**Background**

Many homes have an unused gap about 200 mm wide beside the washing machine, basin or refrigerator. People want to keep bottles, jars and rolls there, but cannot reach to the back. We want a slim rolling cart with open levels that parks in the gap and is pulled out by its top edge. Cloths and brushes hang on its outside. It is sold in a carton and put together by the buyer.

**Goals**

- Carry 7.5 kg in all, with 2.5 kg on any one level. No floor may sag more than 3 mm after a year under load.
- Let bottles 160 mm tall be lifted in and out upright on every level.
- Offer four hanging places that can be moved. Each takes 0.4 kg, and 0.8 kg together must not tip the empty cart.
- Stay upright at 8 degrees of side tilt, empty or loaded, whichever way the wheels point.
- Start rolling on tile with a pull of 10 N or less when fully loaded.

**Constraints**

- Gap: 200 mm wide. Everything that sticks out must fit, also while the cart changes direction.
- Height: 700 mm at most, to pass under a basin.
- Empty mass: 1.5 kg at most.
- Carton: 480 x 170 x 200 mm inside.
- Assembly: by hand, without tools. The buyer can take the cart apart again.
- Environment: damp indoor rooms. Spilled water must run off, and nothing that shows may rust.
- Volume: 200,000 carts a year.
- Cost: 7 dollars ex factory, carton included.

The choice of processes and suppliers is open.

The designer's answer:

### What the gap and the goods ask for

At 2.5 kg a level, 7.5 kg needs three levels. A fourth does not fit. With a 160 mm bottle, a 54.5 mm tray and 8 mm of ribs, the pitch is at least 222.5 mm, and four levels on 40 mm of wheels and crossbar come to about 760 mm, over the 700 allowed.

I set the pitch at 248 mm. That leaves 185.5 mm between a rim and the ribs above it, so there are 25 mm for fingers over the bottle.

At the limits of the brief the cart weighs 7.5 + 0.8 + 1.5 = 9.8 kg, or 96 N. On an uneven floor two wheels may carry it all, 48 N each. Tests add a quarter to the brief's loads: 31 N a level, 5 N a hook and 10 N on the hooks together.

The gap sets the width. A hook stands 27 mm out on one side, and a wheel 25 mm on the other. With a 140 mm tray the sum is 192 mm, which leaves 8 mm for steering.

### Trays and posts that fit the carton

| Choice | Alternative | Why it loses |
|---|---|---|
| Moulded polypropylene (PP) trays, 230 g each | 0.5 mm sheet steel | About 470 g each; three trays and the tubes reach 1.7 kg |
| Eight tubes, 247 mm long | Four posts through the middle tray | 495 mm long, so they cannot lie along the 480 mm carton; the middle tray needs its own mould |
| One tray for all levels | Top and bottom trays of their own | Two more large moulds, against the cost aim |
| Stainless tube, sawn and deburred | Plated steel tube | Cut ends and bore must be plated too, or they rust |

One tray for all levels leaves four open sockets at the top, which small caps close. Below, the same sockets take the crossbars.

### A joint that closes by hand

Screws would need tools. Snap catches would need undercuts in the mould and holes in the tubes. I use a press fit. Each corner column has a 26 mm socket from above and one from below, with a 1 mm web between them. The tubes stop on the web, which sets the pitch.

A moulded bore needs draft, so it cannot grip along its length. It opens from 13.4 to about 13.9 mm and stays clear of the 13 mm tube. Three narrow ribs without draft grip instead, on a 12.9 mm circle and for 23 mm. Two stand on the tray's walls and locate the tube. The third stands on the column's free side, which springs.

Nothing braces the frame. A 10 N pull at the top puts 2.5 N x 124 mm = 310 N mm into each joint. The ribs take this as two forces of about 20 N, 15 mm apart. The tube sees 310 / 59 mm³ = 5 MPa, so a 0.5 mm wall is enough.

### A thin floor that drains

The floor is 2 mm thick and has 106 slots of 21 x 3 mm. Six ribs cross it, three on each side of the middle, 31 mm apart. They are 8 mm deep at mid-span and 2.5 mm at the ends. Away from the slots, a 31 mm strip of floor has a second moment of area of 21 mm⁴ when plain and about 270 mm⁴ with its rib. Edge ribs, two diagonals and a ring complete the underside.

The wall grows from 1.8 mm just below the rim band to 2.2 mm at the foot. The band makes the rim 2.7 mm thick and gives the hooks an edge to catch.

### Fixed wheels beside a narrow cart

Swivel casters under the corner tubes would stand 120 mm apart across the cart. With a trail of 11 mm and the casters turned inward, the cart would tip about a line 60 - 11 = 49 mm from its middle. With bottles on the top level only, that is at 5.4 degrees, where the brief asks for 8. Further out, the casters would overrun the gap as they turn. With the grease gone they would also need 13 N to start, 8 N of it to swivel.

So the wheels do not swivel. Two crossbars hold them lengthwise, with their outer edges 95 mm from the middle. The draft on the treads makes them stand on their inner edges, 88 mm out, and the same load tips the cart at atan(88 / 526) = 9.5 degrees. With the grease gone (friction 0.3), the 5 mm axles in 30 mm wheels cost 0.3 x 96 x 2.5 / 15 = 5 N.

Each crossbar has two plugs that fit the tubes' sockets, so the tray needs no socket of its own for it. It is made of PP like the tray, so that plugs and sockets keep the same spacing; PA6 would swell in the damp. A wheel stands 32 mm outside its tube, and 48 N there bends the bar with 48 x 32 = 1,540 N mm. The bar is 26.5 mm deep, with a second moment of area of about 9,300 mm⁴, and sees 2.2 MPa. If its other wheel hangs free, the plug on that side is pulled with 48 x 32 / 120 = 13 N. A relaxed joint holds an estimated 23 N, but a loose one only about 23 x 20 / 75 = 6 N, and its plug may then slide down until the free wheel meets the floor. The loose plug fails this sum, so each plug needs a catch that opens by hand, which is not in the model yet; the relaxed joint is to be tested.

At 800,000 wheels a year I make them rather than buy them.

### Hooks that cannot tip the cart

The hooks clip over the rim and slide along it. At worst a load hangs 70 + 27 - 88 = 9 mm outside the tipping line. 0.8 kg gives 8 N x 9 = 70 N mm, against 10 N x 88 = 880 N mm from the empty cart.

### Pieces, materials and processes

| Piece | Per cart | Material | Process, and what it asks |
|---|---|---|---|
| Tray | 3 | PP, white | Injection moulding; 1 degree of draft outside, 1.5 inside; socket pins meet in a 9 mm hole in the web |
| Tube | 8 | Stainless steel 304, polished | Sawn from 13 x 0.5 mm stock and deburred for the buyer's hands; no end forming |
| Corner cap | 4 | PP, white | Injection moulding; straight pull, hollow from below |
| Hook | 4 | PP, white | Injection moulding; one open profile, drawn along its width |
| Crossbar | 2 | PP, black | Injection moulding, split lengthwise through both plugs; a slide for each axle's bore |
| Axle | 4 | Steel C10C, zinc plated | Headed from 5 mm wire; grooves and knurl rolled |
| Wheel | 4 | Polyamide 6 (PA6), black | Injection moulding; gate in the middle, off the tread |

Only the tube stock, wire, resin, grease and carton are bought.

### Order of assembly

In the factory:

1. Press two axles into each crossbar, against a stop that sets their depth.
2. Grease the axles and snap on the wheels.

At home:

3. Push the crossbars into the bottom tray.
4. Add four tubes, the middle tray, four more tubes and the top tray.
5. Press in the caps and clip on the hooks.

### Check against the brief

| Target | Verdict |
|---|---|
| 200 mm gap | Met: 192 mm with the hooks on one side, 194 mm with hooks on both; the wheels do not swing out |
| Height 700 mm | Met: 592 mm over the hooks |
| 160 mm bottles | Met: 185.5 mm under the deepest ribs |
| 7.5 kg, 3 mm sag after a year | To be tested; estimated under 2 mm for a spread load |
| Hooks: 0.4 kg each | To be tested; about 11 MPa in the arm |
| Hooks: 0.8 kg together | Met: 70 against 880 N mm |
| 8 degrees of tilt, empty | Met: atan(88 / 298) = 16 degrees |
| 8 degrees of tilt, loaded trays | Met with centred goods: atan(88 / 360) = 13.7 degrees with 160 mm bottles on every level, and 9.5 degrees with them on the top level only. Missed if the latter lie over 20 mm off the middle, as a row along one wall can: atan((3.57 x 88 - 2.5 x 20) / (3.57 x 526)) = 8 degrees |
| 8 degrees of tilt, loaded hooks | Missed with 0.8 kg on one side: 6.5 degrees with empty trays, and 7.5 degrees with bottles on the top level only |
| 10 N to start | To be tested; about 5 N with all grease gone |
| Mass 1.5 kg | Met: about 1.1 kg |
| Carton | Met: three stacked trays take 430 x 140 x 172 mm, with the rest inside them |
| No tools, also to take apart | Missed with four tight tubes, which ask 680 N of an upper tray; to be tested once the grip is lightened. Now about 75 N a tube is usual, and each upper tray goes onto four at once, which makes 300 N |
| Water runs off | To be tested; every floor has 106 slots, but it is flat and may hold a film |
| No visible rust | Met for tubes and plastics; the zinc-plated axles, which show only through the slits in the hubs, are to be tested |
| 7 dollars | Not costed, which must be done before release; the single tray mould, plain sawn tube and lack of screws serve it, but the catches and the ballast will add to it |

Trade-offs, of which I accept only the steering; the others stay open (the model lacks the catches for tubes and plugs):

- **Hung goods.** With 0.8 kg on one side and empty trays, the cart tips at atan((1.07 x 88 - 0.8 x 9) / (1.07 x 298 + 0.8 x 562)) = 6.5 degrees. With 0.4 kg on a side it reaches 8.4 degrees with bottles centred on the top level only. The carton tells the buyer to hang no more than 0.4 kg on a side, but the brief allows 0.8 kg. About 0.3 kg of ballast on the crossbars, which the model lacks, would give just over 8 degrees with centred goods, at 1.4 kg in all. With a row of 70 mm bottles along the same wall it would take over 1 kg, more than the mass limit leaves. So the top level must also come lower and the wheels stand further out, which has to be worked out. Heavy goods belong in the bottom tray.
- **Steering.** The cart rolls only straight. Outside the gap it is turned by pushing one end of the bottom tray sideways.
- **Bunched loads.** If the full 2.5 kg stands in the middle of one tray for a year, the estimated sag is 2.6 mm, close to the limit of 3 mm. The test must include this load; if it fails, the ribs must be deeper.
- **Fit spread.** Tolerances let a tube's interference run from 0.03 to 0.22 mm, so by estimate a tube may need anything from 20 to 170 N. Four tight ones ask 680 N of an upper tray, too much by hand. Once catches hold the tubes, the ribs must grip less or the tolerances shrink.
- **Lifting.** Lifting the loaded cart by its top tray pulls about 15 N on each joint. A relaxed joint holds an estimated 23 N, and a loose one less. The loaded cart should be rolled, or lifted by its bottom tray. People will still lift it by the top, so a safe lift is missed, and before release every tube end must get a catch that opens by hand and stays open, since an upper tray comes off four tubes at once. That takes the undercuts and tube holes that the press fit avoids. The catch's form, the slides for it in the tray's mould and its cost have to be worked out.

design.py (build123d, millimetres) builds the pieces and their assembly, and ends with product, the parts list, where each made piece names the folder of its shop programs. Its other words: bodies: what moves as one, the first standing still; joins: how the copies of a body hold; joints: a tree, each at 0 in the pose drawn; holds_by: the pair that keeps a setting, or hand, or load; flexible: thin and springy; rolls: how it runs on the floor; order: each copy with the way it comes from, and how far; show: about six seconds of the product at work; along: threaded on before the wire is fixed; carries: the load of its use; yearly: how many are made in a year; spec: the ratings, loads, sizes and flows of such a product; tolerances: datums, sizes and fits that matter, by piece.

FILE: design.py
"""Slim three-tier rolling cart: moulded trays on steel tubes, fixed wheels on crossbars, clip-on hooks."""
from math import atan2, degrees, hypot, radians, tan

from build123d import *


DRAFT, LEAST_DRAFT = 1, 0.5  # degrees: walls; bores, columns and hooks
BLEND_R, EDGE_R = 1, 0.5
GRIP = 0.1  # interference of the push fits, on the diameter
PLAY, END_PLAY = 0.2, 0.5  # running clearance; room behind a catch
LEAD = 0.6  # lead-in chamfers

# Tray
TRAY_L, TRAY_W, TRAY_H, CORNER_R = 430, 140, 54.5, 10
WALL, INSIDE_DRAFT, FLOOR = 1.7, 1.5, 2  # the wall at the rim; its draft thickens it toward the floor
BAND_H, BAND_T, BAND_CHAMFER = 12, 1, 0.7
SLOT_L, SLOT_W = 21, 3
SLOT_ROWS = [  # one quarter of the floor: y, first x, pitch, count
    (60.5, 15.5, 31, 6), (49, 16, 32.5, 4), (36, 16, 32, 3), (23, 15.5, 31, 2), (12, 0, 0, 1),  # along the side
    (44, 193, 0, 1), (34, 156, 31, 2), (21, 105.5, 30, 4),  # at the end
    (8, 77.5, 31, 4),
]
RIB_T, RIB_H, RIB_INSET, RIB_END = 1.2, 2.5, 6, 11  # ribs under the floor's edges: in from the rim, short of the tubes
RING_R, SPRUE_D = 19, 4  # ring rib round the sprue's stub, with diagonals to the corners
CROSS_RIBS, CROSS_PITCH = 3, 31  # across the floor in each half, between the slots
KEEL_H, KEEL_L = 8, 44  # their depth in the middle, and its length
COLUMN_D, COLUMN_DROP, MOUTH_D = 17, 1.5, 14.2  # COLUMN_DROP: its top below the rim
SOCKET_D, SOCKET_DEPTH, MOUTH_H, WEB_HOLE_D = 13.4, 26, 3, 9
GRIP_RIBS, GRIP_RIB_ARC = (45, 180, 270), 10  # degrees: where the ribs stand in the front left sockets, and their width

# Tube
TUBE_D, TIER = 13, 248
TUBE_WALL = 0.5

# Corner cap
CAP_D = 19
CAP_H, CAP_WALL, CAP_SEAT = 8.5, 0.9, 2.5  # its skirt, and the straight length that the ribs grip

# Hook; each strip is a centre line of (out from the rim, up from the rim), and the radii of its bends
HOOK_W, HOOK_T, HOOK_RIB_W, LIP_R = 24, 1.6, 5.5, 7
HOOK_STEP, HOOK_REACH, HOOK_DROP = 0.6, 27, 28
HOOK_PINCH = 0.3  # the throat is so much narrower than the rim
FRONT, REAR = HOOK_T / 2, HOOK_PINCH - WALL - BAND_T - HOOK_T / 2
STEP_AT = BAND_CHAMFER - BAND_H - PLAY
ROOF = [(0, FRONT), (3.5, FRONT), (23.5, -3), (20, -12.5)], (10, 2.5)
PLATE = [(FRONT, 0.4), (FRONT, STEP_AT), (FRONT - HOOK_STEP, STEP_AT - 1),
         (FRONT - BAND_T, -HOOK_DROP), (HOOK_REACH, -HOOK_DROP), (25.5, -21.5)], (1.2, 1.2, 3.5, 3.5)
LEG = [(0, FRONT), (REAR - 0.8, FRONT), (REAR, -10.5), (REAR - 1.4, -14)], (1.3, 2)
ROOF_RIB = [(0, HOOK_T), (3.5, HOOK_T), (24.5, -2.3), (20.8, -12.5)], (10, 3.3)
PLATE_RIB = [(1.8, FRONT), (0.8, 1 - HOOK_DROP), (25, 1 - HOOK_DROP)], 2.5
ARM_RIB = [(4, -HOOK_DROP + PLAY), (HOOK_REACH - 0.5, -HOOK_DROP - 1), (26, -24)], 2.5
HOOK_FIRST, HOOK_PITCH, HOOK_END = -135, 86.5, 185  # along the rim; at HOOK_END a hook meets a corner cap

# Crossbar and wheels
WHEEL_D, WHEEL_OUT = 30, 15  # WHEEL_OUT: its outer face, from the axle's middle
WHEEL_W, WHEEL_WALL, HUB_D, SLIT_W, SLIT_L, BEAD = 6.5, 2, 8, 1.4, 6, 0.4
AXLE_D, AXLE_L, AXLE_BORE_L = 5, 25, 21
AXLE_GROOVE_D, AXLE_GROOVE_W, AXLE_GROOVE_AT = 4, 1.8, 3.3
AXLE_Y, AXLE_DROP = 80, 24.5  # the axle's middle: from the cart's middle, and below the tray
BAR_L, BAR_W, BAR_T, SPINE_T = 166, 10, 2.5, 2.5  # BAR_T: its edges; SPINE_T: its middle wall
BAR_DROP = 3  # its top below the tray, clear of the ribs
FLANGE_D, FLANGE_H = 15.5, 4
PLUG_L, PLUG_CORE_D, PLUG_RINGS, PLUG_RING_W, PLUG_RIM_W = 24, 10.6, 4, 4, 2.5  # a ring's width: in the middle, at the rim

# Worked out
POST_X, POST_Y = TRAY_L / 2 - CORNER_R, TRAY_W / 2 - CORNER_R
POSTS = [(-POST_X, -POST_Y), (POST_X, -POST_Y), (POST_X, POST_Y), (-POST_X, POST_Y)]
CORNERS = [Pos(x, y) * Rot(0, 0, 90 * k) for k, (x, y) in enumerate(POSTS)]
INSIDE_R = CORNER_R - BAND_T - WALL
FOOT_R = CORNER_R - BAND_T - TRAY_H * tan(radians(DRAFT))
RIB_SPAN = TRAY_W - 2 * RIB_INSET
COLUMN_H, GRIP_D = TRAY_H - COLUMN_DROP, TUBE_D - GRIP
WEB = COLUMN_H - 2 * SOCKET_DEPTH
TUBE_L = TIER - WEB
TRAY_Z = [WHEEL_D / 2 + AXLE_DROP + tier * TIER for tier in range(3)]
TOP = TRAY_Z[2] + TRAY_H
HOOK_X = [HOOK_FIRST + k * HOOK_PITCH for k in range(4)]
RING_Z = [PLUG_L * (k + 1) / PLUG_RINGS - PLUG_RING_W / 2 for k in range(PLUG_RINGS)]
HUB_Z, TREAD_Z = BAR_L / 2 - AXLE_Y + PLAY, WHEEL_OUT - WHEEL_W
AXLES = [Pos(x, y * AXLE_Y / POST_Y, WHEEL_D / 2) * Rot(-90 * y / POST_Y, 0, 0) for x, y in POSTS]  # z points outward
UP = (Align.CENTER, Align.CENTER, Align.MIN)


def lean(depth, angle):
    """How far a face with this draft moves over this depth."""
    return depth * tan(radians(angle))


def plan(radius):
    """The tray's outline at this distance round the four tubes: length, width and corner radius."""
    return 2 * (POST_X + radius), 2 * (POST_Y + radius), radius


def upright(part):
    return part.faces().filter_by(Plane.XY, reverse=True)


def tray_room():
    """The room inside a tray, between its walls and its four columns."""
    with BuildPart() as room:
        with BuildSketch(Plane.XY.offset(FLOOR)):
            RectangleRounded(*plan(INSIDE_R))
        extrude(amount=TRAY_H)
        draft(upright(room), Plane.XY.offset(TRAY_H), -INSIDE_DRAFT)
        with Locations(*POSTS):
            Cone(COLUMN_D / 2 + lean(COLUMN_H, LEAST_DRAFT), COLUMN_D / 2, COLUMN_H, align=UP, mode=Mode.SUBTRACT)
        fillet([edge for edge in room.edges(Select.NEW) if edge.bounding_box().size.Z > COLUMN_H / 2], WALL / 2)
        fillet(room.edges().group_by(Axis.Z)[0], EDGE_R)
    return room.part


def sockets():
    """The room in one column: two sockets for 13 mm stock tube, whose core pins meet in the web between them.
    Three ribs grip the tube from the lead-in to the web. Two stand on the tray's walls and locate it;
    the third stands on the column's free side, which gives like a spring."""
    bottom, mouth = WEB / 2, COLUMN_H / 2
    with BuildPart() as room:
        with BuildSketch(Plane.XZ):
            Polygon((0, 0), (WEB_HOLE_D / 2, 0), (WEB_HOLE_D / 2, bottom), (SOCKET_D / 2, bottom),
                    (SOCKET_D / 2 + lean(SOCKET_DEPTH, LEAST_DRAFT), mouth - LEAD), (MOUTH_D / 2, mouth), (0, mouth))
        revolve(axis=Axis.Z)
        with BuildSketch(*[Plane.XZ.rotated((0, 0, angle - GRIP_RIB_ARC / 2)) for angle in GRIP_RIBS]):
            Polygon((GRIP_D / 2, bottom), (MOUTH_D / 2, bottom), (MOUTH_D / 2, mouth - PLAY), (GRIP_D / 2, mouth - MOUTH_H))
        revolve(axis=Axis.Z, revolution_arc=GRIP_RIB_ARC, mode=Mode.SUBTRACT)
        mirror(about=Plane.XY)
    return room.part


def keel():
    """Deepens a cross rib toward the middle of its span."""
    with BuildPart() as part:
        with BuildSketch(Plane.XY.offset(-RIB_H)):
            Rectangle(RIB_T, RIB_SPAN - RIB_T)
        with BuildSketch(Plane.XY.offset(-KEEL_H)):
            Rectangle(RIB_T - 2 * lean(KEEL_H - RIB_H, LEAST_DRAFT), KEEL_L)
        loft(ruled=True)
    return part.part


def make_tray():
    slots = {(a * (x + k * pitch), b * y) for y, x, pitch, count in SLOT_ROWS
             for k in range(count) for a in (-1, 1) for b in (-1, 1)}
    across = [(side * (k + 1) * CROSS_PITCH, 0) for k in range(CROSS_RIBS) for side in (-1, 1)]
    room, column, belly = tray_room(), sockets(), keel()
    with BuildPart() as tray:
        with BuildSketch():
            RectangleRounded(*plan(FOOT_R))
        extrude(amount=TRAY_H)
        with BuildSketch(Plane.XY.offset(TRAY_H)):  # rim band
            RectangleRounded(*plan(FOOT_R + BAND_T))
        extrude(amount=-BAND_H)
        draft(upright(tray), Plane.XY, -DRAFT)
        chamfer(tray.faces().filter_by(Plane.XY).sort_by(Axis.Z)[1].outer_wire().edges(), BAND_CHAMFER)
        fillet(tray.edges().group_by(Axis.Z)[0], EDGE_R)
        add(room, mode=Mode.SUBTRACT)
        with BuildSketch():  # ribs under the floor
            for side in (-1, 1):
                Rectangle(2 * (hypot(POST_X, POST_Y) - RIB_END), RIB_T, rotation=side * degrees(atan2(POST_Y, POST_X)))
            Circle(RING_R + RIB_T / 2)
            Circle(RING_R - RIB_T / 2, mode=Mode.SUBTRACT)
            with GridLocations(0, RIB_SPAN, 1, 2):
                Rectangle(2 * (POST_X - RIB_END), RIB_T)
            with GridLocations(TRAY_L - 2 * RIB_INSET, 0, 2, 1):
                Rectangle(RIB_T, 2 * (POST_Y - RIB_END))
            with Locations(*across):
                Rectangle(RIB_T, RIB_SPAN)
        extrude(amount=-RIB_H)
        fillet(tray.edges(Select.LAST).group_by(Axis.Z)[-1], EDGE_R)
        with Locations(*across):
            add(belly)
        with BuildSketch():  # the sprue's stub, cut off level with the keels
            Circle(SPRUE_D / 2)
        extrude(amount=-KEEL_H, taper=DRAFT)
        with BuildSketch():  # drain slots
            with Locations(*slots):
                SlotOverall(SLOT_L, SLOT_W)
        extrude(amount=FLOOR, mode=Mode.SUBTRACT)
        with Locations(*CORNERS), Locations((0, 0, COLUMN_H / 2)):
            add(column, mode=Mode.SUBTRACT)
    return tray.part


def make_tube():
    """A plain length of 13 mm stock tube."""
    with BuildPart() as tube:
        Cylinder(TUBE_D / 2, TUBE_L, align=UP)
        Hole(TUBE_D / 2 - TUBE_WALL)
    return tube.part


def make_corner_cap():
    """A plate that lies on the front left column (z = 0) and fills the tray's corner, flush with the rim.
    The seat of its hollow skirt has the size of the 13 mm tube."""
    seat, corner = TUBE_D / 2, INSIDE_R - PLAY
    with BuildPart() as cap:
        with BuildSketch():
            Circle(CAP_D / 2)
            with Locations((-corner, -corner)):
                RectangleRounded(2 * CAP_D, 2 * CAP_D, corner, align=Align.MIN, mode=Mode.INTERSECT)
        extrude(amount=COLUMN_DROP, taper=DRAFT)
        with BuildSketch(Plane.XZ):
            Polygon((0, 0), (0, -CAP_H), (seat - PLAY, -CAP_H), (seat, -MOUTH_H - CAP_SEAT), (seat, -MOUTH_H),
                    (seat + lean(MOUTH_H, DRAFT), 0))
        revolve(axis=Axis.Z)
        with BuildSketch(Plane.XY.offset(-CAP_H)):
            Circle(seat - CAP_WALL)
        extrude(amount=CAP_H, taper=LEAST_DRAFT, mode=Mode.SUBTRACT)
        fillet(cap.edges(Select.LAST).sort_by(Axis.Z)[-1], EDGE_R)
    return cap.part


def strip(points, radii):
    """One of the hook's strips, round its centre line."""
    with BuildSketch() as band:
        with BuildLine():
            FilletPolyline(points, radius=radii)
            offset(amount=HOOK_T / 2)
        make_face()
    return band.sketch


def make_hook():
    """x points out from the rim, y up, and z along the rim. The step in the plate catches under the rim band."""
    profile, rib = [strip(*ROOF), strip(*PLATE), strip(*LEG)], [strip(*ROOF_RIB), strip(*PLATE_RIB), strip(*ARM_RIB)]
    lip_x, lip_y = ROOF[0][-1]
    with BuildPart() as hook:
        with BuildSketch() as outline:
            add(profile)
            fillet(outline.vertices().sort_by_distance((HOOK_T, 0))[0], EDGE_R)
        extrude(amount=HOOK_W / 2, taper=LEAST_DRAFT)
        with BuildSketch(Plane.YZ.offset(lip_x)):  # the upper lip's round corner
            with Locations((lip_y - HOOK_T / 2 + LIP_R, HOOK_W / 2 + PLAY - LIP_R)):
                Rectangle(2 * LIP_R, 2 * LIP_R, align=(Align.MAX, Align.MIN))
                Circle(LIP_R, mode=Mode.SUBTRACT)
        extrude(amount=LIP_R, both=True, mode=Mode.SUBTRACT)
        for band in rib:
            extrude(band, HOOK_RIB_W / 2, taper=DRAFT)
        mirror(about=Plane.XY)
    return hook.part


def plug():
    """Fits a tray's socket from below. Its rings have the size of the 13 mm tube, and stand on a cross of two walls."""
    with BuildPart() as part:
        with BuildSketch(Plane.XZ):
            Rectangle(FLANGE_D / 2, FLANGE_H, align=(Align.MIN, Align.MAX))
            for z in RING_Z:
                Polygon((0, z - PLUG_RING_W / 2), (TUBE_D / 2, z - PLUG_RIM_W / 2),
                        (TUBE_D / 2, z + PLUG_RIM_W / 2), (0, z + PLUG_RING_W / 2))
        revolve(axis=Axis.Z)
        Box(SPINE_T, PLUG_CORE_D, RING_Z[-1], align=UP)
        Box(PLUG_CORE_D, SPINE_T, RING_Z[-1], align=UP)
    return part.part


def make_crossbar():
    """Lies along y, with the tray's underside at z = 0. The mould's halves part along x; slides draw the axles' bores."""
    top, foot = -BAR_DROP, -AXLE_DROP - BAR_W / 2
    roof, block = top - BAR_T, foot + BAR_W  # over and under the pockets at the ends
    peg = plug()
    with BuildPart() as bar:
        with BuildSketch(Plane.YZ), Locations((0, (top + foot) / 2)):
            Rectangle(BAR_L, top - foot)
        extrude(amount=BAR_W / 2, taper=DRAFT)
        with BuildSketch(Plane.ZY.offset(-BAR_W / 2)):  # pockets down to the middle wall, drawn in z and y
            with Locations(((top + foot) / 2, 0)):
                RectangleRounded(top - foot - 2 * BAR_T, 2 * POST_Y - BAR_T, BLEND_R)
            with Locations(*[((roof + block) / 2, side * (POST_Y + BAR_L / 2 - BAR_T / 2) / 2) for side in (-1, 1)]):
                RectangleRounded(roof - block, BAR_L / 2 - POST_Y - 1.5 * BAR_T, BLEND_R)
        extrude(amount=(BAR_W - SPINE_T) / 2, taper=DRAFT, mode=Mode.SUBTRACT)
        mirror(about=Plane.YZ)
        for side in (-1, 1):
            with Locations(Pos(0, side * BAR_L / 2, -AXLE_DROP) * Rot(-90 * side, 0, 0)):
                CounterSinkHole((AXLE_D - GRIP) / 2, (AXLE_D + LEAD) / 2, AXLE_BORE_L)
        with Locations((0, -POST_Y, 0), (0, POST_Y, 0)):
            add(peg)
    return bar.part


def make_wheel():
    """z runs out along the axle from its middle.
    The hub is slit into four fingers, whose bead latches in the axle's groove."""
    bore, web = (AXLE_D + PLAY) / 2, WHEEL_OUT - WHEEL_WALL
    catch = AXLE_GROOVE_AT + AXLE_GROOVE_W - END_PLAY
    with BuildPart() as wheel:
        with BuildSketch(Plane.XY.offset(TREAD_Z)):
            Circle(WHEEL_D / 2)
        extrude(amount=WHEEL_W, taper=DRAFT)
        fillet(wheel.edges().sort_by(Axis.Z)[-1], BLEND_R)
        with BuildSketch(Plane.XY.offset(TREAD_Z)):
            Circle(WHEEL_D / 2 - WHEEL_WALL)
        extrude(amount=web - TREAD_Z, taper=DRAFT, mode=Mode.SUBTRACT)
        with Locations((0, 0, HUB_Z)):
            Cone(HUB_D / 2 - lean(web - HUB_Z, DRAFT), HUB_D / 2, web - HUB_Z, align=UP)
        fillet(wheel.edges().filter_by_position(Axis.Z, web - PLAY, web + PLAY), BLEND_R)
        with BuildSketch(Plane.XZ):  # blind bore, with its bead
            Polygon((0, HUB_Z), (bore + PLAY, HUB_Z), (bore - BEAD, catch - 2 * BEAD), (bore - BEAD, catch - BEAD / 2),
                    (bore + lean(web - catch, LEAST_DRAFT), catch), (bore, web), (0, web))
        revolve(axis=Axis.Z, mode=Mode.SUBTRACT)
        with BuildSketch(Plane.XZ, Plane.YZ) as slit:
            with Locations((0, HUB_Z + SLIT_L / 2)):
                Trapezoid(SLIT_W, SLIT_L, 90 - DRAFT)
            fillet(slit.vertices().group_by(Axis.Y)[-1], EDGE_R)
        extrude(amount=HUB_D, both=True, mode=Mode.SUBTRACT)
    return wheel.part


def make_axle():
    """Knurled in the middle. Both ends have the wheel's groove, so that either can go into the crossbar."""
    with BuildPart() as axle:
        Cylinder(AXLE_D / 2, AXLE_L)
        chamfer(axle.edges().filter_by(GeomType.CIRCLE), LEAD)
        with BuildSketch(Plane.XZ):
            with Locations(*[(AXLE_D / 2, side * (AXLE_GROOVE_AT + AXLE_GROOVE_W / 2)) for side in (-1, 1)]):
                Rectangle(AXLE_D - AXLE_GROOVE_D, AXLE_GROOVE_W)
        revolve(axis=Axis.Z, mode=Mode.SUBTRACT)
    return axle.part

if __name__ == "__main__":
    tray, tube, cap, hook = make_tray(), make_tube(), make_corner_cap(), make_hook()
    crossbar, axle, wheel = make_crossbar(), make_axle(), make_wheel()
    assembly = Compound(children=[
        *[Pos(0, 0, z) * tray for z in TRAY_Z],  # Tray
        *[Pos(x, y, z + COLUMN_H - SOCKET_DEPTH) * tube for z in TRAY_Z[:2] for x, y in POSTS],  # Tube
        *[place * Pos(0, 0, TOP - COLUMN_DROP) * cap for place in CORNERS],  # Corner cap
        *[Pos(x, -TRAY_W / 2, TOP) * Rot(90 + DRAFT, -90, 0) * hook for x in HOOK_X],  # Hook
        *[Pos(x, 0, TRAY_Z[0]) * crossbar for x in (-POST_X, POST_X)],  # Crossbar
        *[place * axle for place in AXLES],  # Axle
        *[place * wheel for place in AXLES],  # Wheel
    ])

FOUR = (1, 2, 3, 4)
ABOVE, BELOW = (0, 0, 1), (0, 0, -1)
ALONG = {k: Plane(place).z_dir for k, place in zip(FOUR, AXLES)}  # each axle's direction
BARS = {1: 1, 2: 2, 3: 2, 4: 1}  # each axle, and its crossbar

product = {
    "name": "Slim three-tier rolling cart",
    "yearly": 200000,
    "pieces": {
        "Tray": {"folder": "tray", "material": "PP", "finish": "white plastic"},
        "Tube": {"folder": "tube", "material": "stainless steel 304", "finish": "polished stainless steel"},
        "Corner cap": {"folder": "corner_cap", "material": "PP", "finish": "white plastic"},
        "Hook": {"folder": "hook", "material": "PP", "finish": "white plastic", "flexible": True},
        "Crossbar": {"folder": "crossbar", "material": "PP", "finish": "black plastic"},
        "Axle": {"folder": "axle", "material": "cold-heading steel C10C", "finish": "zinc steel"},
        "Wheel": {"folder": "wheel", "material": "PA6", "finish": "black plastic"},
    },
    "bodies": {
        "frame": ["Tray-1", "Crossbar-1", "Crossbar-2", *[f"Axle-{k}" for k in FOUR]],
        **{f"wheel {k}": [f"Wheel-{k}"] for k in FOUR},
        **{f"hook {k}": [f"Hook-{k}"] for k in FOUR},
    },
    "joins": [
        # tubes, caps and crossbars are pushed in between the sockets' ribs by hand, and pull out again
        *[[f"Tube-{4 * tier + k}", f"Tray-{tier + end}", "press"] for tier in (0, 1) for k in FOUR for end in (1, 2)],
        *[[f"Corner cap-{k}", "Tray-3", "press"] for k in FOUR],
        *[[f"Hook-{k}", "Tray-3", "snap"] for k in FOUR],
        *[[f"Crossbar-{n}", "Tray-1", "press"] for n in (1, 2)],
        *[[f"Axle-{k}", f"Crossbar-{BARS[k]}", "press"] for k in FOUR],
        *[[f"Wheel-{k}", f"Axle-{k}", "snap"] for k in FOUR],
    ],
    "joints": [
        *[{"name": f"wheel {k}", "type": "hinge", "on": "frame", "moves": f"wheel {k}",
           "at": AXLES[k - 1].position, "axis": (0, 1, 0)} for k in FOUR],
        # a range ends at a column or at the next hook as it hangs now; each hook also unclips and goes anywhere
        *[{"name": f"hook {k}", "type": "slide", "on": "frame", "moves": f"hook {k}",
           "at": (x, -TRAY_W / 2, TOP), "axis": (1, 0, 0), "holds_by": [f"Hook-{k}", "Tray-3"],
           "range": [max(HOOK_W - HOOK_PITCH, -HOOK_END - x), min(HOOK_PITCH - HOOK_W, HOOK_END - x)]}
          for k, x in zip(FOUR, HOOK_X)],
    ],
    "rolls": {"along": (1, 0, 0), "wheels": [[f"wheel {k}", f"Wheel-{k}"] for k in FOUR]},  # it rolls only straight
    "order": [
        *[{"group": f"crossbar {n}", "steps": [  # a stop on the press sets the axles' depth; then they are greased
            {"put": [f"Crossbar-{n}"]},
            *[{"put": [f"Axle-{k}"], "from": ALONG[k], "travel": 30} for k in FOUR if BARS[k] == n],
            *[{"put": [f"Wheel-{k}"], "from": ALONG[k], "travel": 15} for k in FOUR if BARS[k] == n],
        ]} for n in (1, 2)],
        {"put": ["Tray-1"]},
        *[{"put": [f"@crossbar {n}"], "from": BELOW, "travel": 30} for n in (1, 2)],
        {"put": [f"Tube-{k}" for k in FOUR], "from": ABOVE, "travel": 30},
        {"put": ["Tray-2"], "from": ABOVE, "travel": 30},
        {"put": [f"Tube-{k + 4}" for k in FOUR], "from": ABOVE, "travel": 30},
        {"put": ["Tray-3"], "from": ABOVE, "travel": 30},
        {"put": [f"Corner cap-{k}" for k in FOUR], "from": ABOVE, "travel": 15},
        {"put": [f"Hook-{k}" for k in FOUR], "from": ABOVE, "travel": 30},
    ],

    "show": [
        {"move": {"roll": 300}, "seconds": 1.5},
        {"move": {"hook 2": -50, "hook 3": 50}, "seconds": 1},
        {"move": {"roll": 0}, "seconds": 1.5},
    ],
    # 31 N a tray; 5 N on any hook, and 10 N on the hooks together, which the cart bears upright even with empty trays
    "carries": [{"on": ["Tray-1", "Tray-2", "Tray-3"], "newtons": 93}, {"on": [f"Hook-{k}" for k in FOUR], "newtons": 10}],
    "tolerances": {  # the push fits stay tight at every limit
        "Tray": {"features": [{"at": (x, y, (COLUMN_H + side * SOCKET_DEPTH) / 2), "d": GRIP_D, "size": [-0.08, 0.03]}
                              for x, y in POSTS for side in (-1, 1)]},
        "Tube": {"features": [{"at": (TUBE_D / 2, 0, TUBE_L / 2), "size": [-0.04, 0.04]}]},
        "Crossbar": {"features": [{"at": (TUBE_D / 2, y, z), "size": [-0.04, 0.08]}
                                  for y in (-POST_Y, POST_Y) for z in RING_Z]},
        "Corner cap": {"features": [{"at": (TUBE_D / 2, 0, -CAP_H / 2), "size": [-0.04, 0.08]}]},
    },
    "spec": {"size": [None, None, 600], "grams": 1000, "use": "bathroom, kitchen",
             "loads": [{"on": f"Hook-{k}", "newtons": 5, "way": BELOW,
                        "at": (x, -(TRAY_W + HOOK_REACH) / 2, TOP - HOOK_DROP)} for k, x in zip(FOUR, HOOK_X)]},
}
